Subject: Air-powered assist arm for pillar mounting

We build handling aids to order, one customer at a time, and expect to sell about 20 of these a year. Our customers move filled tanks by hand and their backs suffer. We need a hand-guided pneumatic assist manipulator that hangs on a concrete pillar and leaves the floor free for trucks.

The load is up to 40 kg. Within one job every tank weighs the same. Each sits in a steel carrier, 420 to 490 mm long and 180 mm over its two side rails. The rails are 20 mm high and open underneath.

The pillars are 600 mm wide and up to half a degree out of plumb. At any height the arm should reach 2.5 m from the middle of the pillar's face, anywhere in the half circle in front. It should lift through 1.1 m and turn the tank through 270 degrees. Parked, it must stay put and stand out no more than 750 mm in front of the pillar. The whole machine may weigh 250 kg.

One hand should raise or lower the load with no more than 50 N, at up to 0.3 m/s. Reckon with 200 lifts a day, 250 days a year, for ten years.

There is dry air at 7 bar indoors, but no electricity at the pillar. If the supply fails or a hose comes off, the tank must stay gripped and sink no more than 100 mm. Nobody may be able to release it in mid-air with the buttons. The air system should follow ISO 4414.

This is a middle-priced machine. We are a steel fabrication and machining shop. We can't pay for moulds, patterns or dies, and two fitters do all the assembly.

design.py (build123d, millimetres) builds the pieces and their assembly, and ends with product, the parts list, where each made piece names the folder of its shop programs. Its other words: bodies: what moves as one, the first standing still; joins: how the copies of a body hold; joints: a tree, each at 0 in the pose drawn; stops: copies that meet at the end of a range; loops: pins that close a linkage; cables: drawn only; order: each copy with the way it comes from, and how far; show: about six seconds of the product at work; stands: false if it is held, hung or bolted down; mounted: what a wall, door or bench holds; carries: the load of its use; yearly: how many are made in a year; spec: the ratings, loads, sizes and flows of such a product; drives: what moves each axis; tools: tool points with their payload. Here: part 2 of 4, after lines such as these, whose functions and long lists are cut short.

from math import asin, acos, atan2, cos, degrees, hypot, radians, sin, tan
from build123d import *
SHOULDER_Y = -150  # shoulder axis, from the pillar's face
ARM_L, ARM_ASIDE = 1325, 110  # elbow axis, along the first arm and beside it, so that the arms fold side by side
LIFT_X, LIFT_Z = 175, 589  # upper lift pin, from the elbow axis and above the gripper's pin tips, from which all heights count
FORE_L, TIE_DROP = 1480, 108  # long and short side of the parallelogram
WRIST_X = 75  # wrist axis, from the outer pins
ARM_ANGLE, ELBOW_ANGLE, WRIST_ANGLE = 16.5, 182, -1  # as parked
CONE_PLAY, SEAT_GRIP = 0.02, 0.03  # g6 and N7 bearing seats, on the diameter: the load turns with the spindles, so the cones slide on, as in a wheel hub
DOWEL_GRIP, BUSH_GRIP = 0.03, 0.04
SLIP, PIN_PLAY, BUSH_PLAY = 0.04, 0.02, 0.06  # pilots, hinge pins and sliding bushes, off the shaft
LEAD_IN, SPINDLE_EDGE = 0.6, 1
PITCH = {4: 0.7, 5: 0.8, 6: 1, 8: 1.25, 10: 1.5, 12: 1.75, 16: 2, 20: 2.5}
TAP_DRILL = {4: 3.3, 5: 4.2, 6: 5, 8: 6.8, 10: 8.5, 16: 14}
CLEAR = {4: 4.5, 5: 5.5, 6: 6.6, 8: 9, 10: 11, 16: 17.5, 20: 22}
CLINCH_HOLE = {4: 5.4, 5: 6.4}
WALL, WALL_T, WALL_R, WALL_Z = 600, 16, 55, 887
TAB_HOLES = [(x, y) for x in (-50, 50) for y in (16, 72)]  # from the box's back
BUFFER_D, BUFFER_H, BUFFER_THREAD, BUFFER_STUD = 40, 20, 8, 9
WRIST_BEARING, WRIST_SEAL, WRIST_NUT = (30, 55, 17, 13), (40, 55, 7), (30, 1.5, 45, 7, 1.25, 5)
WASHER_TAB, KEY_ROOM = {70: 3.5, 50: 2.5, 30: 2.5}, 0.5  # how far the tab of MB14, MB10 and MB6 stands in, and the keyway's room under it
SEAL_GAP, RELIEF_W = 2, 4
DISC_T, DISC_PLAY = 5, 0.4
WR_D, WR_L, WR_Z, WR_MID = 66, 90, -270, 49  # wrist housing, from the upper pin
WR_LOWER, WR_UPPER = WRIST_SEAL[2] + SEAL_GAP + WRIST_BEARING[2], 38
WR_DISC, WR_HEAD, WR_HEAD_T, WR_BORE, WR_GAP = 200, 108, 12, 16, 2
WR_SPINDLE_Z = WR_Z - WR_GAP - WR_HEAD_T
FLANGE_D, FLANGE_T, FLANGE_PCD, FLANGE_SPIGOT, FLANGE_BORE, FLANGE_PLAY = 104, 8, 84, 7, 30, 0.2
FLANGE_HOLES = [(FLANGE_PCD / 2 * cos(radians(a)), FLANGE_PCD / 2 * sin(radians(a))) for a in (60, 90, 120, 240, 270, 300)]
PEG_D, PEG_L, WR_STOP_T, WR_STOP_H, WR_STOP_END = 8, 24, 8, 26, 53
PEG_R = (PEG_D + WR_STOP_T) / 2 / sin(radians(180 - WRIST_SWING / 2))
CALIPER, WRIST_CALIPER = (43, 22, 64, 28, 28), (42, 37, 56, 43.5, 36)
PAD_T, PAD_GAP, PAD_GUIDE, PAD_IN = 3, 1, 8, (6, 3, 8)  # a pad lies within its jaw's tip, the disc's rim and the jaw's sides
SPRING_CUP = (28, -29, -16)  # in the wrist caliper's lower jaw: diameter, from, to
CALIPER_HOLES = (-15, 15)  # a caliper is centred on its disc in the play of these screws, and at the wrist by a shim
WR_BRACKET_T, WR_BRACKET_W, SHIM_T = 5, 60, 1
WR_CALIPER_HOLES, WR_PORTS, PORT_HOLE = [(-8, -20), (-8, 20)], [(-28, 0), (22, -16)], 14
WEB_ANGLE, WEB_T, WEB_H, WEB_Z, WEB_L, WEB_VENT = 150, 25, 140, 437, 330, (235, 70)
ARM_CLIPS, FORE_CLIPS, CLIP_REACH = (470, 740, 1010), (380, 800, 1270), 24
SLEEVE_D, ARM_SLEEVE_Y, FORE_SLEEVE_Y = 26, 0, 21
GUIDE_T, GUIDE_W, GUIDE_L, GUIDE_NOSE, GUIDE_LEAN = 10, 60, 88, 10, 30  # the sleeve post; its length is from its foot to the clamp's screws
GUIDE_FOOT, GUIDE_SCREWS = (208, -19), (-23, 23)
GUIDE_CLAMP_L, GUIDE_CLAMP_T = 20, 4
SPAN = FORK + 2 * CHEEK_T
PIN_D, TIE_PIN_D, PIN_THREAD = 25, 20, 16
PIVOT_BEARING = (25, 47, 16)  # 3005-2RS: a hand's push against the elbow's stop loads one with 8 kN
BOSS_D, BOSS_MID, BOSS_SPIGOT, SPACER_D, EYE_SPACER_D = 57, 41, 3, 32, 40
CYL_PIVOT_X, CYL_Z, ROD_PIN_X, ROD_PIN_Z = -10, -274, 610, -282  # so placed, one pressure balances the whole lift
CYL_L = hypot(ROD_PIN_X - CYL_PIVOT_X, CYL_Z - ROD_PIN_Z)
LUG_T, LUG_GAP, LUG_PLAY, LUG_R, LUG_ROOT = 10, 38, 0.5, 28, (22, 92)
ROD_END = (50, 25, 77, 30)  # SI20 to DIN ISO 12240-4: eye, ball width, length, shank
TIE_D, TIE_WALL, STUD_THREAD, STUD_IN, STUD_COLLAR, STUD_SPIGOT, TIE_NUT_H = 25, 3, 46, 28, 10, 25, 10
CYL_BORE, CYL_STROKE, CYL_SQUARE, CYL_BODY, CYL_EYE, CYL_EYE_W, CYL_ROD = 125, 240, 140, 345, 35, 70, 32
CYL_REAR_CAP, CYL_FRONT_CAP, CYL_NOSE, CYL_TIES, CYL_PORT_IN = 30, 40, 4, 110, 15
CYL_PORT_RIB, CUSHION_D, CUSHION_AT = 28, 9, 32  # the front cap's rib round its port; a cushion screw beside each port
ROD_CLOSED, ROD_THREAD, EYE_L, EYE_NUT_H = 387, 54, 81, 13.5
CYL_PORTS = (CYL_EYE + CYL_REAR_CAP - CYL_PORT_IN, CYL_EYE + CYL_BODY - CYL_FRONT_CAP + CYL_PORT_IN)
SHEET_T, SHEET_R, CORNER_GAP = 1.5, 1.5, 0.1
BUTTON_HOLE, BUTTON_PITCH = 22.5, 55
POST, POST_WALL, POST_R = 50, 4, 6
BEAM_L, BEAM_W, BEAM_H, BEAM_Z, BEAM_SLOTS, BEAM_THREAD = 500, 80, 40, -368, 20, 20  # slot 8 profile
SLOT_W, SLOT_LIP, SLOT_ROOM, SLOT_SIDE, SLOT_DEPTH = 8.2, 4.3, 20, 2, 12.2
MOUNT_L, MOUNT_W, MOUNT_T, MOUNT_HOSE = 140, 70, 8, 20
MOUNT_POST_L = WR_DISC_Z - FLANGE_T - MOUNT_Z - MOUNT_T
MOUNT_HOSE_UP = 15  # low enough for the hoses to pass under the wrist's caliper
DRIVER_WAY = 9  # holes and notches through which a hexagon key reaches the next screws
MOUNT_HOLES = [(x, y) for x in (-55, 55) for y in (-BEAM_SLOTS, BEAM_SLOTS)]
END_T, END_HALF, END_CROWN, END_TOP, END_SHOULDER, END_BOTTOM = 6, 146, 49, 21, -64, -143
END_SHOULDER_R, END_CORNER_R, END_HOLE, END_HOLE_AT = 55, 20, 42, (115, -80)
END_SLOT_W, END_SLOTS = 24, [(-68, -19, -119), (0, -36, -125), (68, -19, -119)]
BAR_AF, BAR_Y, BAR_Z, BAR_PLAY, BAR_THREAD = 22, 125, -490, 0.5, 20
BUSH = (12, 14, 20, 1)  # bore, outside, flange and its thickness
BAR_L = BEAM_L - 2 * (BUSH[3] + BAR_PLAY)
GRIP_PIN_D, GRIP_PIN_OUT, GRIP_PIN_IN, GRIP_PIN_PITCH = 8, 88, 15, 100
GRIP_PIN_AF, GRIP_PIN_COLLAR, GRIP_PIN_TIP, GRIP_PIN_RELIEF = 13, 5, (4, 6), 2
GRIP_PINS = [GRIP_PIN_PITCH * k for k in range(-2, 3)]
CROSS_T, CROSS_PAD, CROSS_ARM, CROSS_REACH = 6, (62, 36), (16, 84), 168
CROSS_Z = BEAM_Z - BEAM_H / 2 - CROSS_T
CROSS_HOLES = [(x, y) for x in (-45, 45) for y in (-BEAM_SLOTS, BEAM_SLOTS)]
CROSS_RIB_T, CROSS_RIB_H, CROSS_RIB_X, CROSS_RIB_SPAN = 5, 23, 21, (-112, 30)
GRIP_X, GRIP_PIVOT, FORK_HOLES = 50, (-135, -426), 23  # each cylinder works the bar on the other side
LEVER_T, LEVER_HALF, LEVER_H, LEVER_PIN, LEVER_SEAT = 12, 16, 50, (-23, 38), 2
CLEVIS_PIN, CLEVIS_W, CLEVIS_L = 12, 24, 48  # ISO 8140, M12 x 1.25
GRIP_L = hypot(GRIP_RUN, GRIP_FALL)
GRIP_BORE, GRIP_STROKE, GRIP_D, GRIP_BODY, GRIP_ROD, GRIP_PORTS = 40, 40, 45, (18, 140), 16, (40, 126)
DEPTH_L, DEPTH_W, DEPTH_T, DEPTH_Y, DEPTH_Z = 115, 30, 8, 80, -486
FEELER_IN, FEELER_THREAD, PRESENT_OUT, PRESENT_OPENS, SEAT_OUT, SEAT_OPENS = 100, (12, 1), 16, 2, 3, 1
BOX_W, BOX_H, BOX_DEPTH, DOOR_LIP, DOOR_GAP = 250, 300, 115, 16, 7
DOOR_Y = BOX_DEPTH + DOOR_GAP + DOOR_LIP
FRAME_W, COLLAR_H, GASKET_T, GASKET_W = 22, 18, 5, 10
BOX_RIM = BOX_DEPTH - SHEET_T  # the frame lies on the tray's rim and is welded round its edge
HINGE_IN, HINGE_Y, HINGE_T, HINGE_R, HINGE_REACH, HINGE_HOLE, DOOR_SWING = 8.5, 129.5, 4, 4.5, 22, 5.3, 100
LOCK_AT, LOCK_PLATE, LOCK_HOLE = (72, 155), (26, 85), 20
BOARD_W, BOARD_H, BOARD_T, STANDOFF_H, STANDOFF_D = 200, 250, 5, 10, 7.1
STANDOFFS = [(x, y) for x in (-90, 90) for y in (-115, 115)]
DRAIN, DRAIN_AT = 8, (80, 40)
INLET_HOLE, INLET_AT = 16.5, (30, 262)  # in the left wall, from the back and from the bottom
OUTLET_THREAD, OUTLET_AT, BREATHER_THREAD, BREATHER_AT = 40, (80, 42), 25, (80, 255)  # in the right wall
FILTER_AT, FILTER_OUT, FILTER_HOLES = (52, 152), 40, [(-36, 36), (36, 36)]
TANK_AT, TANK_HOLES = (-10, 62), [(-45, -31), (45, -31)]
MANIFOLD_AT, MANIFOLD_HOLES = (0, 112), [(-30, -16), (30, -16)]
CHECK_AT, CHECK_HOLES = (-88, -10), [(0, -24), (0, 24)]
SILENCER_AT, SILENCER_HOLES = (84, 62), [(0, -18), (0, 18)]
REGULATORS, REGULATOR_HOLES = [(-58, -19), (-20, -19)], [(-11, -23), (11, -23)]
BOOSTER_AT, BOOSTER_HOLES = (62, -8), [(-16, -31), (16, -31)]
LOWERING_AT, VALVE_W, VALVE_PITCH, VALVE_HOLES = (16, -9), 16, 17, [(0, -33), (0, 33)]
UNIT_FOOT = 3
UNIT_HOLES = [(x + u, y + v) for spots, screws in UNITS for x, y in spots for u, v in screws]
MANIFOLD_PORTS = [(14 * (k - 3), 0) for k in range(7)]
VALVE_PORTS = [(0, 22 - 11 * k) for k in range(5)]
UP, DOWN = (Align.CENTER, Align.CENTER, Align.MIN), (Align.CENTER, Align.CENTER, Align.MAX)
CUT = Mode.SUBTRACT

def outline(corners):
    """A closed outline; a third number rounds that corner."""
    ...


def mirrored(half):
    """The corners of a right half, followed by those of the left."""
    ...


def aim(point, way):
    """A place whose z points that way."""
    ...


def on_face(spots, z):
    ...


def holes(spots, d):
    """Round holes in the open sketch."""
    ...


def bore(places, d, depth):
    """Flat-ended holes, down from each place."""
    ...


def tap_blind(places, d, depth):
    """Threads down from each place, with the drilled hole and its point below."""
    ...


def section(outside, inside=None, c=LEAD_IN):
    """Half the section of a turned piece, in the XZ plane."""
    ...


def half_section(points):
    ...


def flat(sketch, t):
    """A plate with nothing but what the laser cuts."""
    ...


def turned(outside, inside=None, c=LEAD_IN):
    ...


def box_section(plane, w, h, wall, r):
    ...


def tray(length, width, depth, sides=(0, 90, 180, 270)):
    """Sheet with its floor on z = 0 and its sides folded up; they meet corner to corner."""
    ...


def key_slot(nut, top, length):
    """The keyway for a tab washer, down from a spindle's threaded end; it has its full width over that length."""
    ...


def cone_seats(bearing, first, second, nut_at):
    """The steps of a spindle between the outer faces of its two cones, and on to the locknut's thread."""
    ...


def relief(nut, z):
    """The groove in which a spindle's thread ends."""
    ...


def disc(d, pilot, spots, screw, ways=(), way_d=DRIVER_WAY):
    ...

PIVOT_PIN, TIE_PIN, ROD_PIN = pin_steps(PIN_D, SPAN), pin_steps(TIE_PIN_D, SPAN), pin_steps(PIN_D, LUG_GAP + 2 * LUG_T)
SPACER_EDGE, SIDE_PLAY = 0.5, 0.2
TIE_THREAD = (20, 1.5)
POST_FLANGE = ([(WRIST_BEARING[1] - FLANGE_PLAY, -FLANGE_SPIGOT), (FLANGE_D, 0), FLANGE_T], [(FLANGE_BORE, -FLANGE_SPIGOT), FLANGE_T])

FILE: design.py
def make_post_flange():
    with BuildPart() as part:
        revolve(section(*POST_FLANGE), Axis.Z)
        bore(on_face(FLANGE_HOLES, FLANGE_T), CLEAR[8], FLANGE_T)
    return part.part


WR_SEAT_D = WRIST_BEARING[1] - SEAT_GRIP
WR_HOUSING = ([(WR_D, 0), (FLANGE_D, WR_L - FLANGE_T), WR_L], [(WR_SEAT_D, 0), (WR_MID, WR_LOWER), (WR_SEAT_D, WR_L - WR_UPPER), WR_L])


def make_wrist_housing():
    with BuildPart() as part:
        revolve(section(*WR_HOUSING), Axis.Z)
        bore(on_face(FLANGE_HOLES, WR_L), 8, FLANGE_T)
    return part.part


def make_wrist_bracket():
    with BuildPart() as part:
        with BuildSketch():
            heel, end = WR_D / 3, WR_DISC / 2 + WRIST_CALIPER[1]
            add(outline([(heel, -WR_BRACKET_W / 2), (end, -WR_BRACKET_W / 2, 4), (end, WR_BRACKET_W / 2, 4), (heel, WR_BRACKET_W / 2)]))
            holes([(0, 0)], WR_D)
            holes([(WR_DISC / 2 + x, y) for x, y in WR_CALIPER_HOLES], CLEAR[6])
            holes([(WR_DISC / 2 + x, y) for x, y in WR_PORTS], PORT_HOLE)
        extrude(amount=WR_BRACKET_T)
    return part.part


def make_caliper_shim():
    """Chosen in thickness to centre the wrist's caliper on its disc."""
    with BuildPart() as part:
        with BuildSketch():
            with Locations((WR_CALIPER_HOLES[0][0], 0)):
                RectangleRounded(22, WRIST_CALIPER[2] - 4, 2)
            holes(WR_CALIPER_HOLES, CLEAR[6])
        extrude(amount=SHIM_T)
    return part.part


def make_wrist_stop():
    """Stiffens the caliper's bracket and meets the peg."""
    root, weld = WR_D / 2, 5
    return flat(outline([(root, -WR_STOP_H), (WR_STOP_END, -WR_STOP_H, 2), (WR_STOP_END, 0), (root + weld, 0), (root, -weld)]), WR_STOP_T)


WR_CONES = (WR_Z + WR_LOWER - WRIST_BEARING[2], WR_Z + WR_L - WR_UPPER + WRIST_BEARING[2])
WR_SEATS = [z - WR_SPINDLE_Z for z in WR_CONES]
WR_SPINDLE = ([(WR_HEAD, 0), (WRIST_SEAL[0], WR_HEAD_T), *cone_seats(WRIST_BEARING, *WR_SEATS, WR_SEATS[1]), WR_SEATS[1] + 11],
              [(WRIST_BEARING[1], 0), (WR_BORE, 3), WR_SEATS[1] + 11])


def make_wrist_spindle():
    """Hollow, for the gripper's hoses."""
    with BuildPart() as part:
        revolve(section(*WR_SPINDLE, SPINDLE_EDGE), Axis.Z)
        relief(WRIST_NUT, WR_SEATS[1] - RELIEF_W + 1)
        key_slot(WRIST_NUT, WR_SPINDLE[0][-1], WR_SPINDLE[0][-1] - WR_SEATS[1])
        bore(on_face(FLANGE_HOLES, WR_HEAD_T), 8, WR_HEAD_T)
        bore([Pos(PEG_R, 0, WR_HEAD_T)], PEG_D - DOWEL_GRIP, WR_HEAD_T)
    return part.part


def make_wrist_disc():
    return disc(WR_DISC, WRIST_BEARING[1] - FLANGE_PLAY, FLANGE_HOLES, 8, MOUNT_HOLES)


# ================================================================ gripper
def make_mount_post():
    with BuildPart() as part:
        extrude(box_section(Plane.XY, POST, POST, POST_WALL, POST_R), amount=MOUNT_POST_L)
        bore([aim((0, -POST / 2, MOUNT_HOSE_UP), (0, -1, 0))], MOUNT_HOSE, POST_WALL)
    return part.part


def make_mount_plate():
    with BuildPart() as part:
        with BuildSketch():
            RectangleRounded(MOUNT_L, MOUNT_W, 4)
            holes(MOUNT_HOLES, CLEAR[8])
            holes(FLANGE_HOLES, DRIVER_WAY)
        extrude(amount=MOUNT_T)
    return part.part


def beam_outline():
    """The profile's corners, with two T-slots above, two below and one in each side."""
    lip, room = SLOT_W / 2, SLOT_ROOM / 2
    slot = mirrored([(lip, 0), (lip, SLOT_LIP), (room, SLOT_LIP), (room, SLOT_LIP + SLOT_SIDE), (lip, SLOT_DEPTH)])
    half = [(BEAM_W / 2 - v, -u) for u, v in slot] + [(BEAM_W / 2, BEAM_H / 2 - 1), (BEAM_W / 2 - 1, BEAM_H / 2)]
    half += [(y + u, BEAM_H / 2 - v) for y in (BEAM_SLOTS, -BEAM_SLOTS) for u, v in slot] + [(1 - BEAM_W / 2, BEAM_H / 2), (-BEAM_W / 2, BEAM_H / 2 - 1)]
    return half + [(-y, -z) for y, z in half]


BEAM_VOID = mirrored([(6, -16.5), (6, -13.5), (13, -6.5), (13, 6.5), (6, 13.5), (6, 16.5)])


def make_beam():
    with BuildPart() as part:
        with BuildSketch(Plane.YZ):
            add(outline(beam_outline()))
            add(outline(BEAM_VOID), mode=CUT)
            holes([(-BEAM_SLOTS, 0), (BEAM_SLOTS, 0)], TAP_DRILL[8])
        extrude(amount=BEAM_L / 2, both=True)
        bore([aim((s * BEAM_L / 2, y, 0), (s, 0, 0)) for s in (-1, 1) for y in (-BEAM_SLOTS, BEAM_SLOTS)], 8, BEAM_THREAD)
    return part.part


END_PIVOTS = [(y, BAR_Z - BEAM_Z) for y in (-BAR_Y, BAR_Y)]


def make_end_plate():
    with BuildPart() as part:
        with BuildSketch():
            add(outline(mirrored([(END_HALF, END_BOTTOM, END_CORNER_R), (END_HALF, END_SHOULDER, END_SHOULDER_R), (END_CROWN, END_TOP, 5)])))
            for y, top, bottom in END_SLOTS:
                with Locations((y, (top + bottom) / 2)):
                    SlotOverall(top - bottom, END_SLOT_W, rotation=90, mode=CUT)
            holes(mirrored([END_HOLE_AT]), END_HOLE)
            holes([(-BEAM_SLOTS, 0), (BEAM_SLOTS, 0)], CLEAR[8])
            holes(END_PIVOTS, BUSH[1])
        extrude(amount=END_T)
    return part.part


def make_depth_pad():
    """Welded inside an end plate, whose face is x = 0."""
    with BuildPart() as part:
        with BuildSketch():
            add(outline([(-DEPTH_L, -DEPTH_W / 2, 8), (0, -DEPTH_W / 2), (0, DEPTH_W / 2), (-DEPTH_L, DEPTH_W / 2, 8)]))
            holes([(-FEELER_IN, 0)], FEELER_THREAD[0])
        extrude(amount=DEPTH_T)
    return part.part


FORK_SPOTS = [(s * (GRIP_X + x), s * GRIP_PIVOT[0]) for s in (1, -1) for x in (-FORK_HOLES, FORK_HOLES)]


def make_cross_plate():
    (pad_x, pad_y), (inner, outer) = CROSS_PAD, CROSS_ARM
    half = [(-pad_x, -pad_y, 4), (inner, -pad_y, 6), (inner, -CROSS_REACH, 4), (outer, -CROSS_REACH, 4), (outer, -pad_y, 20), (pad_x, 0, 20)]
    with BuildPart() as part:
        with BuildSketch():
            add(outline(half + [(-x, -y, r) for x, y, r in half]))
            holes(CROSS_HOLES, CLEAR[8])
            holes(FORK_SPOTS, 6)
        extrude(amount=CROSS_T)
    return part.part


def make_cross_rib():
    a, b = CROSS_RIB_SPAN
    return flat(outline([(a, -CROSS_RIB_H, 3), (b, -CROSS_RIB_H, 3), (b, 0), (a, 0)]), CROSS_RIB_T)


LEVER_THREAD = 13


def make_pin_bar():
    with BuildPart() as part:
        with BuildSketch(Plane.YZ):
            RegularPolygon(BAR_AF / 2, 6, major_radius=False)
        extrude(amount=BAR_L / 2, both=True)
        bore([Pos(x, 0, BAR_AF / 2) for x in GRIP_PINS], GRIP_PIN_D, BAR_AF)
        tap_blind([Pos(GRIP_X, 0, BAR_AF / 2)], 6, LEVER_THREAD)
        tap_blind([aim((s * BAR_L / 2, 0, 0), (s, 0, 0)) for s in (-1, 1)], 10, BAR_THREAD)
    return part.part


GRIP_PIN_ROOT = GRIP_PIN_D - 1.2 * PITCH[GRIP_PIN_D]
GRIP_PIN_SHANK = [(GRIP_PIN_TIP[0] / 2, -GRIP_PIN_OUT), (GRIP_PIN_D / 2, GRIP_PIN_TIP[1] - GRIP_PIN_OUT), (GRIP_PIN_D / 2, -GRIP_PIN_COLLAR - 1),
                  (GRIP_PIN_D / 2 + 1, -GRIP_PIN_COLLAR), (GRIP_PIN_AF, -GRIP_PIN_COLLAR)]


def make_grip_pin():
    """Hardened, and screwed home on its hexagon, so that the thread takes no bending."""
    r, root = GRIP_PIN_D / 2, GRIP_PIN_ROOT / 2
    stud = [(GRIP_PIN_AF, 0), (root, 0), (root, GRIP_PIN_RELIEF), (r, GRIP_PIN_RELIEF), (r, GRIP_PIN_IN - 1), (r - 1, GRIP_PIN_IN), (0, GRIP_PIN_IN)]
    with BuildPart() as part:
        with BuildSketch(Plane.XY.offset(-GRIP_PIN_OUT)):
            RegularPolygon(GRIP_PIN_AF / 2, 6, major_radius=False)
        extrude(amount=GRIP_PIN_OUT + GRIP_PIN_IN)
        revolve(half_section([(0, -GRIP_PIN_OUT), *GRIP_PIN_SHANK, *stud]), Axis.Z, mode=Mode.INTERSECT)
    return part.part


def make_lever():
    """Its seat straddles three faces of the hexagon bar."""
    x, y = LEVER_PIN
    nose = LEVER_H - y
    with BuildPart() as part:
        with BuildSketch():
            add(outline([(-LEVER_HALF, LEVER_SEAT), (LEVER_HALF, LEVER_SEAT), (LEVER_HALF, LEVER_H, 4), (x, LEVER_H), (x, y - nose), (-LEVER_HALF, y - nose, 5)]))
            with Locations(LEVER_PIN):
                Circle(nose)
            RegularPolygon(BAR_AF / 2, 6, major_radius=False, mode=CUT)
            holes([LEVER_PIN], CLEVIS_PIN)
        extrude(amount=LEVER_T)
        bore([aim((0, LEVER_H, LEVER_T / 2), (0, 1, 0))], CLEAR[6], LEVER_H)
    return part.part


# ================================================================ control box
BOX_FLOOR_HOLES = [(x, y, CLINCH_HOLE[5]) for x, y in TAB_HOLES] + [(*DRAIN_AT, DRAIN)]  # x, from the back, diameter
BOX_LEFT_HOLES = [(FILTER_AT[0] + y, FILTER_AT[1] + z, CLINCH_HOLE[5]) for y, z in FILTER_HOLES] + [(*INLET_AT, INLET_HOLE)]  # from the back, from the bottom
BOX_RIGHT_HOLES = [(*OUTLET_AT, OUTLET_THREAD + 0.5), (*BREATHER_AT, BREATHER_THREAD + 0.5)]


def make_box_body():
    """Its back lies on z = 0 and its top toward +y."""
    with BuildPart() as part:
        add(tray(BOX_W, BOX_H, BOX_RIM))
        bore(on_face(STANDOFFS, SHEET_T), STANDOFF_D, SHEET_T)
        for x, z, d in BOX_FLOOR_HOLES:
            bore([aim((x, -BOX_H / 2, z), (0, -1, 0))], d, SHEET_T)
        for z, y, d in BOX_LEFT_HOLES:
            bore([aim((-BOX_W / 2, y - BOX_H / 2, z), (-1, 0, 0))], d, SHEET_T)
        for z, y, d in BOX_RIGHT_HOLES:
            bore([aim((BOX_W / 2, y - BOX_H / 2, z), (1, 0, 0))], d, SHEET_T)
    return part.part


MOUTH_W, MOUTH_H = BOX_W - 2 * FRAME_W, BOX_H - 2 * FRAME_W


def make_box_frame():
    with BuildPart() as part:
        with BuildSketch():
            RectangleRounded(BOX_W, BOX_H, SHEET_R)
            RectangleRounded(MOUTH_W, MOUTH_H, SHEET_R, mode=CUT)
        extrude(amount=SHEET_T)
    return part.part


COLLAR_LEGS = (MOUTH_W + SHEET_T - CORNER_GAP, MOUTH_H + SHEET_T - CORNER_GAP)


def make_box_collar():
    """Two of these angles make the rim on which the door seals."""
    a, b = COLLAR_LEGS
    return flat(outline([(0, 0, SHEET_R + SHEET_T), (a, 0), (a, SHEET_T), (SHEET_T, SHEET_T, SHEET_R), (SHEET_T, b), (0, b)]), COLLAR_H)


def make_hinge_lug():
    """A swan neck, round which the door's lip passes."""
    foot, throat = BOX_DEPTH - HINGE_Y, HINGE_REACH - 2 * HINGE_R
    with BuildPart() as part:
        with BuildSketch():
            add(outline([(0, -HINGE_R), (throat, -HINGE_R, 2), (throat, foot), (HINGE_REACH, foot), (HINGE_REACH, HINGE_R, 3), (0, HINGE_R)]))
            Circle(HINGE_R)
            holes([(0, 0)], 4)
        extrude(amount=HINGE_T)
    return part.part


def make_door():
    """Its face lies on z = 0; seen from inside, the hinge is toward +x."""
    with BuildPart() as part:
        add(tray(BOX_W, BOX_H, DOOR_LIP))
        bore([Pos(-LOCK_AT[0], LOCK_AT[1] - BOX_H / 2, SHEET_T)], LOCK_HOLE, SHEET_T)
        bore([aim((BOX_W / 2 - HINGE_IN, s * BOX_H / 2, DOOR_Y - HINGE_Y), (0, s, 0)) for s in (-1, 1)], HINGE_HOLE, SHEET_T)
    return part.part


def make_door_gasket():
    with BuildPart() as part:
        with BuildSketch():
            RectangleRounded(MOUTH_W + SHEET_T + GASKET_W, MOUTH_H + SHEET_T + GASKET_W, GASKET_W / 2 + 2)
            RectangleRounded(MOUTH_W + SHEET_T - GASKET_W, MOUTH_H + SHEET_T - GASKET_W, 2, mode=CUT)
        extrude(amount=GASKET_T)
    return part.part


def make_valve_panel():
    with BuildPart() as part:
        with BuildSketch():
            RectangleRounded(BOARD_W, BOARD_H, 4)
            holes(STANDOFFS, CLEAR[5])
            holes(UNIT_HOLES, 4)
        extrude(amount=BOARD_T)
    return part.part


# ================================================================ standard parts
def rod(d, z0, z1, mode=Mode.ADD):
    with Locations((0, 0, z0)):
        Cylinder(d / 2, z1 - z0, align=UP, mode=mode)


def bar(d, start, way, length, mode=Mode.ADD):
    with Locations(aim(start, way)):
        Cylinder(d / 2, length, align=UP, mode=mode)


def block(x0, x1, y0, y1, z0, z1, mode=Mode.ADD):
    with Locations((x0, y0, z0)):
        Box(x1 - x0, y1 - y0, z1 - z0, align=(Align.MIN,) * 3, mode=mode)


def hexagon(af, z0, z1, mode=Mode.ADD, plane=Plane.XY):
    with BuildSketch(plane.offset(z0), mode=Mode.PRIVATE) as sketch:
        RegularPolygon(af / 2, 6, major_radius=False)
    extrude(sketch.sketch, amount=z1 - z0, mode=mode)


def screw(d, length, head, key, top):
    """head: (r, z) from the shank to the top face."""
    with BuildPart() as part:
        revolve(half_section([(0, -length), (d / 2 - 0.5, -length), (d / 2, 0.5 - length), *head, (0, top)]), Axis.Z)
        hexagon(key, top - 0.4 * d, top, CUT)
    return part.part


def socket_screw(d, length):
    head, key = {4: (7, 3), 5: (8.5, 4), 6: (10, 5), 8: (13, 6), 10: (16, 8), 16: (24, 14)}[d]
    return screw(d, length, [(d / 2, 0), (head / 2, 0), (head / 2, 0.9 * d), (head / 2 - 0.1 * d, d)], key, d)


def button_screw(d, length):
    head, high, key = {4: (7.6, 2.2, 2.5), 5: (9.5, 2.75, 3)}[d]
    return screw(d, length, [(d / 2, 0), (head / 2, 0), (head / 2, 0.15 * high), (0.42 * head, 0.55 * high), (0.22 * head, high)], key, high)


def hexagon_screw(d, length, af, high):
    with BuildPart() as part:
        hexagon(af, 0, high)
        revolve(half_section([(0, 0), (af / 2, 0), (0.6 * af, 0.06 * af), (0.6 * af, high - 0.06 * af), (af / 2, high), (0, high)]), Axis.Z, mode=Mode.INTERSECT)
        revolve(half_section([(0, -length), (d / 2 - 0.6, -length), (d / 2, 0.6 - length), (d / 2, 0), (0, 0)]), Axis.Z)
    return part.part


def countersunk_screw(length):
    return screw(6, length, [(3, -3.72), (6.72, 0)], 4, 0)


def shoulder_screw(d, shoulder, thread, length, head, high, key):
    return screw(thread, shoulder + length, [(thread / 2, -shoulder), (d / 2, -shoulder), (d / 2, 0), (head / 2, 0), (head / 2, high - 0.4), (head / 2 - 0.4, high)], key, high)


def nut(d, af, high):
    with BuildPart() as part:
        hexagon(af, 0, high)
        revolve(half_section([(d / 2, 0), (af / 2, 0), (0.6 * af, 0.06 * af), (0.6 * af, high - 0.06 * af), (af / 2, high), (d / 2, high)]), Axis.Z, mode=Mode.INTERSECT)
    return part.part


def ring(inner, outer, high, c=0.1):
    return turned([(outer, 0), high], [(inner, 0), high], c)


def dowel(d, length):
    return turned([(d, 0), length], c=d / 10)


def clinch_nut(d):
    body, high = {4: (7.9, 2), 5: (8.7, 2)}[d]
    with BuildPart() as part:
        rod(body, 0, high)
        rod(CLINCH_HOLE[d], -0.9, 0)
        rod(d, -0.9, high, CUT)
    return part.part


def bearing_cone(size):
    """Inner ring with rollers and cage; its wide face lies on z = 0."""
    d, outside, width, cup = size
    r, deep = d / 2, (outside - d) / 2
    with BuildPart() as part:
        revolve(half_section([(r, 1), (r + 1, 0), (r + 0.45 * deep, 0), (r + 0.45 * deep, width - cup - 1), (r + 0.82 * deep, width - cup), (r + 0.58 * deep, width - 1),
                              (r + 0.25 * deep, width - 1), (r + 0.25 * deep, width), (r + 0.5, width), (r, width - 0.5)]), Axis.Z)
    return part.part


def bearing_cup(size):
    d, outside, width, cup = size
    r, deep, rim = d / 2, (outside - d) / 2, outside / 2
    with BuildPart() as part:
        revolve(half_section([(r + 0.82 * deep, width - cup), (rim, width - cup), (rim, width - 1), (rim - 1, width),
                              (r + 0.58 * deep, width), (r + 0.58 * deep, width - 1)]), Axis.Z)
    return part.part


def lip_seal(size):
    """Its closed face lies on z = 0."""
    lip, rim, width = size[0] / 2, size[1] / 2, size[2]
    with BuildPart() as part:
        revolve(half_section([(lip + 1, 0), (rim, 0), (rim, width - 0.5), (rim - 0.5, width), (rim - 2, width), (rim - 2, 2), (lip + 3, 2), (lip + 3, width - 1),
                              (lip + 1, width - 1), (lip, width - 2), (lip, width - 3)]), Axis.Z)
    return part.part


def locknut(size):
    d, _, outside, high, _, key = size
    with BuildPart() as part:
        revolve(half_section([(d / 2, 0), (outside / 2 - 3, 0), (outside / 2, 2), (outside / 2, high), (d / 2, high)]), Axis.Z)
        with PolarLocations(outside / 2, 4):
            Box(5, key, high, align=UP, mode=CUT)
    return part.part


def tab_washer(size):
    """One tab lies in the spindle's keyway, and one is bent up into a slot of the nut."""
    d, _, outside, high, t, key = size
    with BuildPart() as part:
        with BuildSketch():
            Circle(outside / 2 - 2.5)
            with PolarLocations(outside / 2 - 2, 13, start_angle=180 + 180 / 13, angular_range=360):
                Rectangle(6, key - 1)
            holes([(0, 0)], d + 0.2)
            with Locations((d / 2 - WASHER_TAB[d] + key / 2 - 0.1, 0)):
                Circle(key / 2 - 0.1)
        extrude(amount=t)
        block(-outside / 2 + 1, -outside / 2 + 1 + 2 * t, 0.1 - key / 2, key / 2 - 0.1, 0, t)
        block(-outside / 2 + 1, -outside / 2 + 1 + t, 0.1 - key / 2, key / 2 - 0.1, t, t + high / 2)
    return part.part


def make_outer_ring():
    """Of a sealed ball bearing, with its balls and seals."""
    _, outside, width = PIVOT_BEARING
    return turned([(outside, 0), width], [(40, 0), (SPACER_D + 0.1, 0.3), (40, width - 0.3), width], 0.1)


def make_buffer():
    with BuildPart() as part:
        revolve(section([(BUFFER_D, 0), BUFFER_H], c=1), Axis.Z)
        rod(BUFFER_THREAD, -BUFFER_STUD, 0)
    return part.part


def make_t_nut():
    """M8 for slot 8; the profile's face is z = 0."""
    with BuildPart() as part:
        with BuildSketch(Plane.YZ):
            Polygon(*mirrored([(4.5, -10.8), (8.5, -6.8), (8.5, -SLOT_LIP), (3.9, -SLOT_LIP)]), align=None)
        extrude(amount=11, both=True)
        rod(8, -11, 0, CUT)
    return part.part


def make_flanged_bush():
    d, outside, flange, t = BUSH
    return turned([(flange, -t), (outside + BUSH_GRIP, 0), END_T], [(d, -t), END_T], 0.2)


BALL_D = 35


def make_rod_end():
    """Its pin lies along z, and its M20 x 1.5 shank along +x."""
    eye, _, length, shank = ROD_END
    with BuildPart() as part:
        rod(eye, -9, 9)
        with Locations(aim((0, 0, 0), (1, 0, 0))):
            add(Solid.revolve(half_section([(0, 18), (9, 18), (shank / 2 - 2, 34), (shank / 2 - 2, length - 12), (shank / 2, length - 12),
                                            (shank / 2, length), (0, length)]), 360, Axis.Z))
        Sphere(BALL_D / 2 + PIN_PLAY, mode=CUT)
        bar(TIE_THREAD[0], (length, 0, 0), (-1, 0, 0), STUD_IN + 6, CUT)
    return part.part


def make_rod_end_ball():
    half = ROD_END[1] / 2
    with BuildPart() as part:
        Sphere(BALL_D / 2)
        rod(BALL_D + 1, -half, half, Mode.INTERSECT)
        rod(TIE_PIN_D, -half, half, CUT)
    return part.part


CLIP_T = 1.2


def make_hose_clip():
    """A one-hole saddle; the screw stands at the origin and the sleeve lies toward -y."""
    r = SLEEVE_D / 2 + 0.3
    with BuildPart() as part:
        with BuildSketch(Plane.YZ):
            for grow, mode in ((CLIP_T, Mode.ADD), (0, CUT)):
                with Locations((-CLIP_REACH, r)):
                    Circle(r + grow, mode=mode)
                    Rectangle(2 * (r + grow), r + CLIP_T - grow + CLIP_T, align=(Align.CENTER, Align.MAX), mode=mode)
            with Locations((r - CLIP_REACH, 0)):
                Rectangle(CLIP_REACH - r + 7, CLIP_T, align=(Align.MIN, Align.MIN))
            split(bisect_by=Plane.XZ, keep=Keep.BOTTOM)
        extrude(amount=8, both=True)
        bore([Pos(0, 0, CLIP_T)], CLEAR[4], CLIP_T)
    return part.part


def make_sleeve_clamp():
    """A two-hole saddle that grips the sleeve, which lies along x."""
    r = SLEEVE_D / 2
    with BuildPart() as part:
        with BuildSketch(Plane.YZ):
            Rectangle(GUIDE_W - 2, GUIDE_CLAMP_T, align=(Align.CENTER, Align.MIN))
            for grow, mode in ((GUIDE_CLAMP_T, Mode.ADD), (0, CUT)):
                with Locations((0, r)):
                    Circle(r + grow, mode=mode)
                    Rectangle(2 * (r + grow), r, align=(Align.CENTER, Align.MAX), mode=mode)
            split(bisect_by=Plane.XZ, keep=Keep.BOTTOM)
        extrude(amount=GUIDE_CLAMP_L / 2, both=True)
        bore([Pos(0, y, GUIDE_CLAMP_T) for y in GUIDE_SCREWS], CLEAR[4], GUIDE_CLAMP_T)
    return part.part

# ================================================================ air cylinders and brakes
def make_lift_cylinder():
    """Profile barrel, caps and rear eye; the pivot is the origin and the rod leaves toward +x."""
    rear, front, half = CYL_EYE, CYL_EYE + CYL_BODY, CYL_SQUARE / 2
    ties = [(y * CYL_TIES / 2, z * CYL_TIES / 2) for y in (-1, 1) for z in (-1, 1)]
    with BuildPart() as part:
        for x, length in ((rear, CYL_REAR_CAP), (front - CYL_FRONT_CAP, CYL_FRONT_CAP)):
            with BuildSketch(Plane.YZ.offset(x)):
                RectangleRounded(CYL_SQUARE, CYL_SQUARE, 12)
            extrude(amount=length)
        with BuildSketch(Plane.YZ.offset(rear + CYL_REAR_CAP)):
            RectangleRounded(CYL_SQUARE - 4, CYL_SQUARE - 4, 13)
            with PolarLocations(half - 2, 4):
                with Locations((0, -42), (0, 42)):
                    Rectangle(9, 6, mode=CUT)  # sensor grooves
            holes([(0, 0)], CYL_BORE)
        extrude(amount=CYL_BODY - CYL_REAR_CAP - CYL_FRONT_CAP)
        with BuildSketch(Plane.YZ.offset(front)):  # pockets between the front cap's ribs
            Circle(half - 7)
            holes([(0, 0)], 66)
            with PolarLocations(half / 2, 8):
                Rectangle(half, 4, mode=CUT)
            Rectangle(half, CYL_PORT_RIB, align=(Align.MIN, Align.CENTER), mode=CUT)
        extrude(amount=-26, mode=CUT)
        bar(56, (front, 0, 0), (1, 0, 0), CYL_NOSE)
        bar(CYL_ROD + 0.1, (front + CYL_NOSE, 0, 0), (-1, 0, 0), CYL_NOSE + CYL_FRONT_CAP, CUT)
        bore([aim((front, y, z), (1, 0, 0)) for y, z in ties], 18, 4)
        bore([aim((front, y, z), (1, 0, 0)) for y, z in ties], 10, 16)
        with BuildSketch(Plane.XZ):
            Circle(PIN_D)
            Rectangle(rear, 2 * PIN_D, align=(Align.MIN, Align.CENTER))
            holes([(0, 0)], PIN_D + SLIP)
        extrude(amount=CYL_EYE_W / 2, both=True)
        bore([aim((x, half, 0), (0, 1, 0)) for x in CYL_PORTS], G_HALF, 12)
        bore([aim((x, half, CUSHION_AT), (0, 1, 0)) for x in CYL_PORTS], CUSHION_D, 2)
        with Locations(*[(x, half - 2, CUSHION_AT) for x in CYL_PORTS]):
            Box(CUSHION_D - 2, 3, 1.2, mode=CUT)
        for x, inward in zip((rear + CYL_REAR_CAP - 11, front - CYL_FRONT_CAP + 11), (1, -1)):  # air passages
            bar(12, (x, half - 10, 0), (0, -1, 0), 22, CUT)
            bar(10, (x, half - 25, 0), (inward, 0, 0), 12, CUT)
    return part.part


G_HALF, G_QUARTER, G_EIGHTH = 20.96, 13.16, 9.73  # ISO 228 port threads
PISTON_T = CYL_BODY - CYL_REAR_CAP - CYL_FRONT_CAP - CYL_STROKE


def make_lift_rod():
    """Piston and rod along z; the shoulder is the origin."""
    back = CYL_EYE + CYL_REAR_CAP - ROD_CLOSED
    return turned([(CYL_BORE - 0.1, back), (CYL_ROD, back + PISTON_T), (27, 0), ROD_THREAD])


def make_rod_eye():
    with BuildPart() as part:
        with BuildSketch(Plane.XZ):
            Circle(LUG_R)
        extrude(amount=LUG_GAP / 2 - LUG_PLAY, both=True)
        bar(LUG_GAP - 2, (-EYE_L, 0, 0), (1, 0, 0), EYE_L - 15)
        bar(42, (-EYE_L, 0, 0), (1, 0, 0), 30)
        bar(27, (-EYE_L, 0, 0), (1, 0, 0), 46, CUT)
        bar(PIN_D + SLIP, (0, -LUG_GAP, 0), (0, 1, 0), 2 * LUG_GAP, CUT)
    return part.part


def elbow_fitting(thread, depth, body, high, reach, tube, both=False):
    """A push-in elbow or tee; its thread points to -z and its tube leaves toward +x."""
    with BuildPart() as part:
        rod(thread, -depth, 0)
        hexagon(thread + 3, 0, 4)
        rod(body, 4, high + body / 2 + 1)
        bar(tube + 5, (-reach if both else 0, 0, high), (1, 0, 0), reach * (1 + both))
        bar(tube, (-reach if both else 0, 0, high), (1, 0, 0), reach * (1 + both), CUT)
        rod(tube - 1, -depth, high, CUT)
    return part.part


# Valves that screw into a cylinder's port: thread, its length, body, height and reach of the outlet, its bore
HOLDING, THROTTLE, GRIP_CHECK = (G_HALF, 10, 24, 18, 24, G_QUARTER), (G_HALF, 10, 20, 18, 28, 10), (G_EIGHTH, 6, 13, 12, 17, 6)
FUSE_L, FUSE_THREAD, LOAD_CHECK_L = 32, 9, 36


def outlet(size):
    return size[4], 0, size[3]


def pilot_port(size):
    return size[4], size[5] / 2 + 6, size[3]


def piloted_valve(size, knob):
    """An elbow with a 4 mm pilot port beside its outlet, and a bleed screw or needle on top."""
    _, _, body, high, reach, _ = size
    top = high + body / 2 + 1
    with BuildPart() as part:
        add(elbow_fitting(*size))
        bar(8, pilot_port(size), (-1, 0, 0), reach + 2)
        bar(4, pilot_port(size), (-1, 0, 0), 10, CUT)
        revolve(section([(body / 3, top), (body / 2, top + knob / 2), top + knob], c=0.3), Axis.Z)
    return part.part


def inline_valve(d, length, mouth, depth):
    """G1/4 at the end toward the cylinder, which is z = 0."""
    with BuildPart() as part:
        revolve(section([(G_QUARTER, -FUSE_THREAD), (d, 0), length], [(8, -FUSE_THREAD), (mouth, length - depth), length], 0.4), Axis.Z)
        hexagon(d + 1, 0, 8)
        rod(8, 0, 8, CUT)
    return part.part


def make_flow_fuse():
    """Screws into the holding valve's outlet, and shuts if air leaves the cylinder too fast."""
    return inline_valve(18, FUSE_L, G_QUARTER, FUSE_THREAD + 2)


def make_load_check():
    """Screws into the fuse, and lets air out of the cylinder only while the hose has pressure."""
    return inline_valve(18, LOAD_CHECK_L, 10, 16)


BRAKE_ELBOW, BRAKE_ELBOW_STEM, BRAKE_ELBOW_TURN = (G_EIGHTH, 6, 12, 11, 17, 6), 10, -130


def make_brake_elbow():
    """A long elbow: its stem passes the caliper's bracket, and it leads the hose out beside the forearm's end."""
    thread, depth, *_, tube = BRAKE_ELBOW
    with BuildPart() as part:
        with Locations((0, 0, BRAKE_ELBOW_STEM)):
            add(elbow_fitting(*BRAKE_ELBOW))
        rod(12, 0, BRAKE_ELBOW_STEM)
        rod(thread, -depth, 0)
        rod(tube - 1, -depth, BRAKE_ELBOW_STEM, CUT)
    return part.part


def straight_fitting(thread, depth, body, high):
    return turned([(thread, -depth), (body, 0), high], [(6, -depth), high], 0.4)


def make_grip_cylinder():
    """The pivot is the origin, the rod leaves toward +x, and the ports look down."""
    rear, front = GRIP_BODY
    with BuildPart() as part:
        with Locations(aim((0, 0, 0), (1, 0, 0))):
            add(Solid.revolve(section([(GRIP_D + 1, rear), (GRIP_D - 2, rear + 32), (GRIP_D + 1, front - 26), (30, front), front + 14]), 360, Axis.Z))
        bar(GRIP_BORE, (GRIP_ROOM, 0, 0), (1, 0, 0), GRIP_STROKE + GRIP_PISTON, CUT)
        bar(GRIP_ROD + 0.1, (GRIP_ROOM + GRIP_STROKE, 0, 0), (1, 0, 0), front, CUT)
        with BuildSketch(Plane.XZ):
            Circle(CLEVIS_PIN)
            Rectangle(rear, 2 * CLEVIS_PIN, align=(Align.MIN, Align.CENTER))
            holes([(0, 0)], CLEVIS_PIN)
        extrude(amount=LEVER_T / 2, both=True)
        for x in GRIP_PORTS:
            bore([aim((x, 0, -GRIP_PORT_R), (0, 0, 1))], 16, 5)
            bore([aim((x, 0, -GRIP_PORT_R), (0, 0, -1))], G_EIGHTH, 7)
    return part.part


GRIP_ROOM, GRIP_PISTON, GRIP_PORT_R = 60, 20, 20.5
SWITCH_SPAN, SWITCH_Y = (90, 112), 28.5
GRIP_SHOULDER = GRIP_L - CLEVIS_L - 8


def make_grip_switch():
    """A valve that the piston's magnet opens in the last 2 mm of the stroke; a band holds it to the barrel."""
    (rear, front), barrel = SWITCH_SPAN, GRIP_D - 2
    with BuildPart() as part:
        bar(barrel + 2, ((rear + front) / 2 - 4, 0, 0), (1, 0, 0), 8)
        block(rear, front, barrel / 2, SWITCH_Y + 5, -6, 6)
        bar(barrel, (rear, 0, 0), (1, 0, 0), front - rear, CUT)
        bore([aim((rear, SWITCH_Y, 0), (-1, 0, 0)), aim((front, SWITCH_Y, 0), (1, 0, 0))], 4, 8)
    return part.part


FEELER_NOSE, FEELER_H, PLUNGER_D, PLUNGER_IN = 16, 46, 6, 20
FEELER_PORTS = [(-8, 0, 24), (-8, 0, 38)]  # in, out


def feeler_valve(travel):
    """A plunger valve; its nose ends flush with the pad's underside, which is z = 0."""
    with BuildPart() as part:
        rod(FEELER_THREAD[0], 0, FEELER_NOSE)
        block(FEELER_PORTS[0][0], 12, -8, 8, FEELER_NOSE, FEELER_H)
        rod(PLUNGER_D + 0.1, 0, PLUNGER_IN + travel, CUT)
        bore([aim(spot, (-1, 0, 0)) for spot in FEELER_PORTS], 4, 4)
    return part.part


def plunger(travel):
    return turned([(PLUNGER_D, -travel), PLUNGER_IN], c=1)


def make_grip_rod():
    """Piston and rod along z, from the cylinder's pivot."""
    return turned([(GRIP_BORE - 0.1, GRIP_ROOM), (GRIP_ROD, GRIP_ROOM + GRIP_PISTON), (12, GRIP_SHOULDER), GRIP_SHOULDER + 24], c=0.4)


def make_clevis():
    """Its pin lies along y, and its thread opens toward -x."""
    half = CLEVIS_W / 2
    with BuildPart() as part:
        with BuildSketch(Plane.XZ):
            Circle(half)
            Rectangle(CLEVIS_L - 12, CLEVIS_W, align=(Align.MAX, Align.CENTER))
            holes([(0, 0)], CLEVIS_PIN)
        extrude(amount=half, both=True)
        bar(20, (-CLEVIS_L, 0, 0), (1, 0, 0), 12)
        block(-CLEVIS_W, half, -LEVER_T / 2 - SIDE_PLAY, LEVER_T / 2 + SIDE_PLAY, -half, half, CUT)
        bar(12, (-CLEVIS_L, 0, 0), (1, 0, 0), CLEVIS_L - CLEVIS_W, CUT)
    return part.part


FORK_H, FORK_T = CROSS_Z - GRIP_PIVOT[1], 4


def make_pivot_fork():
    """Carries a grip cylinder's rear eye; the pin lies along x through the origin."""
    with BuildPart() as part:
        with BuildSketch(Plane.YZ):
            Circle(14)
            Polygon(*mirrored([(14, 0), (18, FORK_H)]), align=None)
            holes([(0, 0)], CLEVIS_PIN)
        extrude(amount=CLEVIS_W / 2, both=True)
        block(-LEVER_T / 2 - SIDE_PLAY, LEVER_T / 2 + SIDE_PLAY, -20, 20, -20, FORK_H, CUT)
        block(-FORK_HOLES - 7, FORK_HOLES + 7, -18, 18, FORK_H - FORK_T, FORK_H)
        bore([Pos(x, 0, FORK_H) for x in (-FORK_HOLES, FORK_HOLES)], CLEAR[6], FORK_T)
    return part.part


CLIP_AT = CLEVIS_W / 2 + SIDE_PLAY


def make_clevis_pin():
    with BuildPart() as part:
        revolve(section([(18, -CLEVIS_W / 2 - 3), (CLEVIS_PIN - 0.05, -CLEVIS_W / 2), CLIP_AT + 4], c=0.5), Axis.Z)
        revolve(half_section([(4.5, CLIP_AT), (7, CLIP_AT), (7, CLIP_AT + 1.15), (4.5, CLIP_AT + 1.15)]), Axis.Z, mode=CUT)
    return part.part


def make_e_clip():
    with BuildPart() as part:
        with BuildSketch():
            Circle(18.5 / 2)
            holes([(0, 0)], 9)
            Rectangle(10, 7.6, align=(Align.MIN, Align.CENTER), mode=CUT)
        extrude(amount=1.1)
    return part.part


JAW, SEAM = DISC_T / 2 + PAD_GAP + PAD_T, 0.6


def pad_block(size, z0, z1, play=0, mode=Mode.ADD):
    tip, rim, side = PAD_IN
    block(tip - size[0] - play, play - rim, side - size[2] / 2 - play, size[2] / 2 - side + play, z0, z1, mode)


def caliper_body(size):
    """A C round the disc's rim, which is the origin, in two halves with a cover on each."""
    inward, outward, width, above, below = size
    with BuildPart(mode=Mode.PRIVATE) as part:
        with BuildSketch(Plane.XY.offset(-below)):
            with Locations(((outward - inward) / 2, 0)):
                RectangleRounded(inward + outward, width, 4)
        extrude(amount=above + below)
        with BuildSketch(*[Plane.XY.offset(z) for z in (4 - below, 0, above - 4)]):
            with Locations(((outward - inward) / 2, 0)):
                Rectangle(2 * (inward + outward), 2 * width)
                RectangleRounded(inward + outward - 2 * SEAM, width - 2 * SEAM, 4 - SEAM, mode=CUT)
        extrude(amount=SEAM / 2, both=True, mode=CUT)
        block(-inward, 3, -width, width, -JAW, JAW, CUT)
        pad_block(size, -JAW - PAD_GUIDE, JAW + PAD_GUIDE, 0.1, CUT)
    return part.part


def brake_piston(size):
    """The upper pad with its plunger, released. It follows its lining through 2 mm of wear."""
    with BuildPart() as part:
        pad_block(size, JAW - PAD_T, JAW + PAD_GUIDE)
    return part.part


CALIPER_PORT = (-CALIPER[0] / 2, CALIPER[2] / 2, CALIPER[3] - 11)


def make_caliper():
    with BuildPart() as part:
        add(caliper_body(CALIPER))
        bore([aim((CALIPER[1], 0, z), (1, 0, 0)) for z in CALIPER_HOLES], 8, 15)
        bore([aim(CALIPER_PORT, (0, 1, 0))], G_EIGHTH, 7)
    return part.part


def make_wrist_caliper():
    """It has a port for each piston; the lower one's round spring cup shows in a notch of its jaw."""
    inward, outward, width, above, below = WRIST_CALIPER
    cup, low, high = SPRING_CUP
    with BuildPart() as part:
        add(caliper_body(WRIST_CALIPER))
        block(-inward, cup - inward, -width, width, low, high, CUT)
        bar(cup, (cup / 2 + 2 - inward, 0, low), (0, 0, 1), high - low)
        bore(on_face(WR_CALIPER_HOLES, above), 6, 12)
        bore(on_face(WR_PORTS, above), G_EIGHTH, 7)
        with Locations(*[(x, s * width / 2, -below) for x in (outward - 22, outward - 12) for s in (-1, 1)]):
            Box(3, 4, above + below, align=UP, mode=CUT)  # sensor grooves
    return part.part


# ================================================================ controls
LEGEND_T, BEZEL_H, BUTTON_L, BUTTON_TRAVEL, BUTTON_PORTS = 1.5, 10, 34, 3, [(0, -4), (0, 4)]


def make_button_valve():
    """A 3/2 valve behind a 22 mm operator (IEC 60947-5-1); the legend plate's face is z = 0."""
    with BuildPart() as part:
        revolve(section([(18, -BUTTON_L), (22, -14), (30, 0), BEZEL_H]), Axis.Z)
        rod(22.1, BEZEL_H - 4 - BUTTON_TRAVEL, BEZEL_H, CUT)
        bore(on_face(BUTTON_PORTS, 8 - BUTTON_L), 4, 8)
    return part.part


def make_button_cap():
    return turned([(22, BEZEL_H - 4), BEZEL_H + 2], c=1)


def make_stop_cap():
    with BuildPart() as part:
        with BuildSketch(Plane.XZ):
            with BuildLine():
                Polyline((20, BEZEL_H + 11), (20, BEZEL_H + 5), (11, BEZEL_H + 3), (11, BEZEL_H - 4), (0, BEZEL_H - 4), (0, BEZEL_H + 16))
                TangentArc((0, BEZEL_H + 16), (20, BEZEL_H + 11), tangent=(1, 0))
            make_face()
        revolve(axis=Axis.Z)
    return part.part


def make_legend_plate():
    with BuildPart() as part:
        with BuildSketch():
            RectangleRounded(48, 42, 2)
            holes([(0, 0)], BUTTON_HOLE)
        extrude(amount=-LEGEND_T)
    return part.part


def grommet(d, wall):
    return turned([(d + 2.4, -wall - 2), (d, -wall), (d + 6, 0), 3], [(d - 5, -wall - 2), 3], 0.2)


PLUG_T = 4


def make_post_plug():
    """Keeps dirt out of the wrist's upper bearing, and leads the gripper's hoses in."""
    inside = POST - 2 * POST_WALL
    with BuildPart() as part:
        with BuildSketch():
            RectangleRounded(POST - 0.4, POST - 0.4, POST_R)
        extrude(amount=PLUG_T)
        extrude(box_section(Plane.XY, inside, inside, 1.5, POST_R - POST_WALL), amount=-14)
        rod(14, 0, PLUG_T, CUT)
    return part.part


FILTER, BOWL_L = 53, 100


def make_filter_regulator():
    """Body, bowl and wall bracket; the port's line is the origin and the bowl hangs down."""
    half = FILTER / 2
    with BuildPart() as part:
        with BuildSketch(Plane.XY.offset(-half)):
            RectangleRounded(FILTER, FILTER, 7)
        extrude(amount=FILTER)
        revolve(section([(48, -half - BOWL_L), (51, -half - 16), -half], c=2), Axis.Z)
        with BuildSketch(Plane.XZ.rotated((0, 0, -45)).offset(22)):  # the bowl's sight strip
            with Locations((0, -half - 55)):
                SlotOverall(50, 9, rotation=90)
        extrude(amount=3, mode=CUT)
        with Locations(Rot(0, 0, -45) * Pos(0, -25, -half - 10)):  # its latch
            Box(10, 6, 14)
        block(0, FILTER_OUT, -20, 20, half, half + 2.5)
        block(FILTER_OUT - 2.5, FILTER_OUT, -43, 43, half - 6, half + 18)
        bore([aim((FILTER_OUT, y, z), (1, 0, 0)) for y, z in FILTER_HOLES], CLEAR[5], 2.5)
        bore([aim((0, s * half, 0), (0, s, 0)) for s in (-1, 1)], G_HALF, 12)
    return part.part


def make_filter_knob():
    with BuildPart() as part:
        revolve(section([(42, FILTER / 2 + 2.5), (36, FILTER / 2 + 14), (39, FILTER / 2 + 34), FILTER / 2 + 66], c=1), Axis.Z)
        with Locations((0, 0, FILTER / 2 + 38)):
            with PolarLocations(20, 10):
                Cylinder(2, 30, align=UP, mode=CUT)
    return part.part


def make_filter_drain():
    z = -FILTER / 2 - BOWL_L
    return turned([(13, z - 30), (28, z - 10), z], c=1)


def make_filter_gauge():
    with BuildPart() as part:
        with BuildSketch(Plane.YZ.offset(-FILTER / 2)):
            RectangleRounded(46, 46, 5)
        extrude(amount=-12)
        bar(34, (-FILTER / 2 - 12, 0, 0), (1, 0, 0), 2, CUT)
    return part.part


def make_gauge_dial():
    with BuildPart() as part:
        bar(34, (-FILTER / 2 - 11, 0, 0), (1, 0, 0), 1)
    return part.part


def make_inlet_union():
    """A bulkhead elbow; the wall's outer face is z = 0."""
    return elbow_fitting(16, 20, 16, 20, 22, 8)


OUTLET_IN, OUTLET_OUT = 12, 34


def make_sleeve_gland():
    """The wall's outer face is z = 0."""
    return turned([(OUTLET_THREAD, -OUTLET_IN), (50, 0), (45, 8), (36, 26), OUTLET_OUT], [(SLEEVE_D, -OUTLET_IN), OUTLET_OUT], 1)


def make_breather():
    """Lets the valves' exhaust out of the box through a porous cap."""
    with BuildPart() as part:
        revolve(section([(BREATHER_THREAD, -OUTLET_IN), (32, 0), (27, 5), 16], c=1), Axis.Z)
        rod(19, -OUTLET_IN, 13, CUT)
    return part.part


def make_lock():
    """Raised escutcheon and barrel; the door's face is z = 0."""
    with BuildPart() as part:
        with BuildSketch():
            SlotOverall(LOCK_PLATE[1], LOCK_PLATE[0], rotation=90)
        extrude(amount=3)
        chamfer(part.edges().group_by(Axis.Z)[-1], 1)
        rod(LOCK_HOLE, -LOCK_DEPTH + 1, 0)
        rod(14.1, -LOCK_DEPTH, 3, CUT)
    return part.part


LOCK_DEPTH, TONGUE_T, TONGUE_RAMP = DOOR_Y - BOX_DEPTH + SHEET_T, 3, (6, 2.2)


def make_lock_core():
    with BuildPart() as part:
        rod(14, -LOCK_DEPTH, 3)
        rod(18, 3, 5)
        block(-2, 2, -8, 8, 5, 9)
        block(-4, 4, -4, 4, -LOCK_DEPTH - TONGUE_T + 0.2, -LOCK_DEPTH)
        rod(5, -LOCK_DEPTH - TONGUE_T, 8 - LOCK_DEPTH, CUT)
    return part.part


def make_lock_tongue():
    """Sits on the core's square and turns behind the box's frame."""
    with BuildPart() as part:
        with BuildSketch():
            with Locations((16, 0)):
                SlotOverall(48, 16)
        extrude(amount=-TONGUE_T)
        face = part.faces().sort_by(Axis.Z)[-1]
        chamfer(face.edges(), *TONGUE_RAMP, reference=face)  # draws the door onto its gasket
        rod(15, -TONGUE_T, 0)
        block(-4.05, 4.05, -4.05, 4.05, -TONGUE_T, 0, CUT)
    return part.part


PORT_H = 10


def feet(spots):
    """Lugs that screw an air unit to the valve panel."""
    for x, y in spots:
        block(x - 6, x + 6, min(y, 0) - 5, max(y, 0) + 5, 0, UNIT_FOOT)
    bore(on_face(spots, UNIT_FOOT), CLEAR[4], UNIT_FOOT)


def ports(spots, z, d=10):
    for x, y in spots:
        bar(d, (x, y, z - 3), (0, 0, 1), PORT_H + 3)


TANK_D, TANK_L, TANK_PORTS = 50, 150, [(-60, 0), (-42, 0)]
TANK_GAUGE, TANK_COCK = -12, 20


def make_reservoir():
    with BuildPart() as part:
        with Locations(aim((0, 0, TANK_D / 2 + 1), (1, 0, 0))):
            add(Solid.revolve(section([(TANK_D, -TANK_L / 2), TANK_L / 2], c=8), 360, Axis.Z))
        feet(TANK_HOLES)
        ports(TANK_PORTS, TANK_D, 12)
        with Locations((TANK_GAUGE, 0, 0)):
            rod(10, TANK_D - 3, TANK_D + 6)
            rod(27, TANK_D + 6, TANK_D + 18)
        ports([(TANK_COCK, 0)], TANK_D, 14)
        block(TANK_COCK - 3, TANK_COCK + 20, -3, 3, TANK_D + PORT_H, TANK_D + PORT_H + 5)  # the dump cock's lever
    return part.part


MANIFOLD_L, MANIFOLD_Z = 102, INLET_AT[0] - STANDOFF_H - BOARD_T
MANIFOLD_H, CHECK_H, SILENCER_H, REGULATOR_H, BOOSTER_H, VALVE_H = MANIFOLD_Z + 9, 20, 40, 35, 38, 32
CHECK_PORTS, REGULATOR_PORTS = [(0, 9), (0, -9)], [(-10, 0), (10, 0)]  # in, out
BOOSTER_PORTS, LOWERING_PORTS = [(-15, 12), (15, -12), (-15, -12)], [(0, 18), (0, 0), (-7, -18)]  # in, out, pilot


def make_manifold():
    with BuildPart() as part:
        block(-MANIFOLD_L / 2, MANIFOLD_L / 2, -10, 10, 0, MANIFOLD_H)
        bar(14, (-MANIFOLD_L / 2, 0, MANIFOLD_Z), (-1, 0, 0), PORT_H)
        feet(MANIFOLD_HOLES)
        ports(MANIFOLD_PORTS, MANIFOLD_H, 12)
    return part.part


def make_check_valve():
    with BuildPart() as part:
        block(-10, 10, -18, 18, 0, CHECK_H)
        feet(CHECK_HOLES)
        ports(CHECK_PORTS, CHECK_H, 12)
    return part.part


def make_silencer():
    with BuildPart() as part:
        rod(24, 0, SILENCER_H)
        feet(SILENCER_HOLES)
        ports([(0, 0)], SILENCER_H, 16)
    return part.part


def make_regulator():
    with BuildPart() as part:
        block(-17.5, 17.5, -17.5, 17.5, 0, REGULATOR_H)
        with Locations(aim((0, 17.5, REGULATOR_H / 2), (0, 1, 0))):
            add(Solid.revolve(section([(30, 0), (8, 14), (24, 18), 28], c=1), 360, Axis.Z))
        feet(REGULATOR_HOLES)
        ports(REGULATOR_PORTS, REGULATOR_H)
    return part.part


def make_booster():
    with BuildPart() as part:
        block(-25, 25, -25, 25, 0, BOOSTER_H)
        bar(36, (0, 25, BOOSTER_H / 2), (0, 1, 0), 12)
        feet(BOOSTER_HOLES)
        ports(BOOSTER_PORTS, BOOSTER_H, 16)
    return part.part


def pilot_valve(count, knob=False):
    """With that many ports for tubes; a port without one exhausts into the box."""
    with BuildPart() as part:
        block(-VALVE_W / 2, VALVE_W / 2, -28, 28, 0, VALVE_H)
        feet(VALVE_HOLES)
        ports(VALVE_PORTS[:count], VALVE_H)
        if knob:
            ports([(0, -18)], VALVE_H, 14)
    return part.part


def make_lowering_valve():
    """Lies in the lift hose; its exhaust has a needle."""
    with BuildPart() as part:
        block(-13, 13, -28, 28, 0, BOOSTER_H)
        feet(VALVE_HOLES)
        ports(LOWERING_PORTS[:2], BOOSTER_H, 16)
        ports(LOWERING_PORTS[2:], BOOSTER_H)
        ports([(7, -18)], BOOSTER_H, 8)
    return part.part


# ================================================================ places
ACROSS = Location(Plane.YZ)  # a flat piece with its thickness along x
ALONG_X, FLIP = Rot(0, 90, 0), Rot(180, 0, 0)


def upright(y):
    """A flat piece on edge, with its thickness from y toward -y."""
    return Pos(0, y, 0) * Rot(90, 0, 0)


def pair(gap, t):
    """Two flat pieces on edge, a gap apart: the one at +y, then the other."""
    return [upright(gap / 2 + t), upright(-gap / 2)]


def outward(y):
    """Two round pieces on a pin along y, each with its z pointing away from the middle."""
    return [aim((0, s * y, 0), (0, s, 0)) for s in (1, -1)]


WALL_FACE = Pos(0, -WALL_T, WALL_Z) * Rot(90, 0, 0)
SHOULDER = Pos(0, SHOULDER_Y, 0)
ARM = SHOULDER * Rot(0, 0, ARM_ANGLE)
ELBOW = ARM * Pos(ARM_L, -ARM_ASIDE, 0)
WEB = ELBOW * Rot(0, 0, WEB_ANGLE)
CARRIER = ELBOW * Rot(0, 0, ELBOW_ANGLE)
FORE = CARRIER * Pos(LIFT_X, 0, LIFT_Z)
HEAD = FORE * Pos(FORE_L, 0, 0)
WRIST = HEAD * Pos(WRIST_X, 0, 0)
TOOL = WRIST * Rot(0, 0, WRIST_ANGLE)
PIVOTS, TIE_PIVOTS = [FORE, HEAD], [FORE * Pos(0, 0, -TIE_DROP), HEAD * Pos(0, 0, -TIE_DROP)]
TIE_ENDS = [TIE_PIVOTS[0], TIE_PIVOTS[1] * Rot(0, 0, 180)]
CYLINDER = FORE * Pos(CYL_PIVOT_X, 0, CYL_Z) * Rot(0, degrees(asin((CYL_Z - ROD_PIN_Z) / CYL_L)), 0)
ROD_EYE = CYLINDER * Pos(CYL_L, 0, 0)
CYL_FITTINGS = [CYLINDER * Pos(x, CYL_SQUARE / 2, 0) * Rot(-90, 0, 0) * Rot(0, 0, turn) for x, turn in zip(CYL_PORTS, (-10, 110))]
FUSE = CYL_FITTINGS[0] * Pos(*outlet(HOLDING)) * ALONG_X
LOAD_CHECK = FUSE * Pos(0, 0, FUSE_L)
CAPS = [p * o for p in (*PIVOTS, *TIE_PIVOTS, CYLINDER) for o in outward(SPAN / 2)] + [ROD_EYE * o for o in outward(ROD_PIN[-1])]
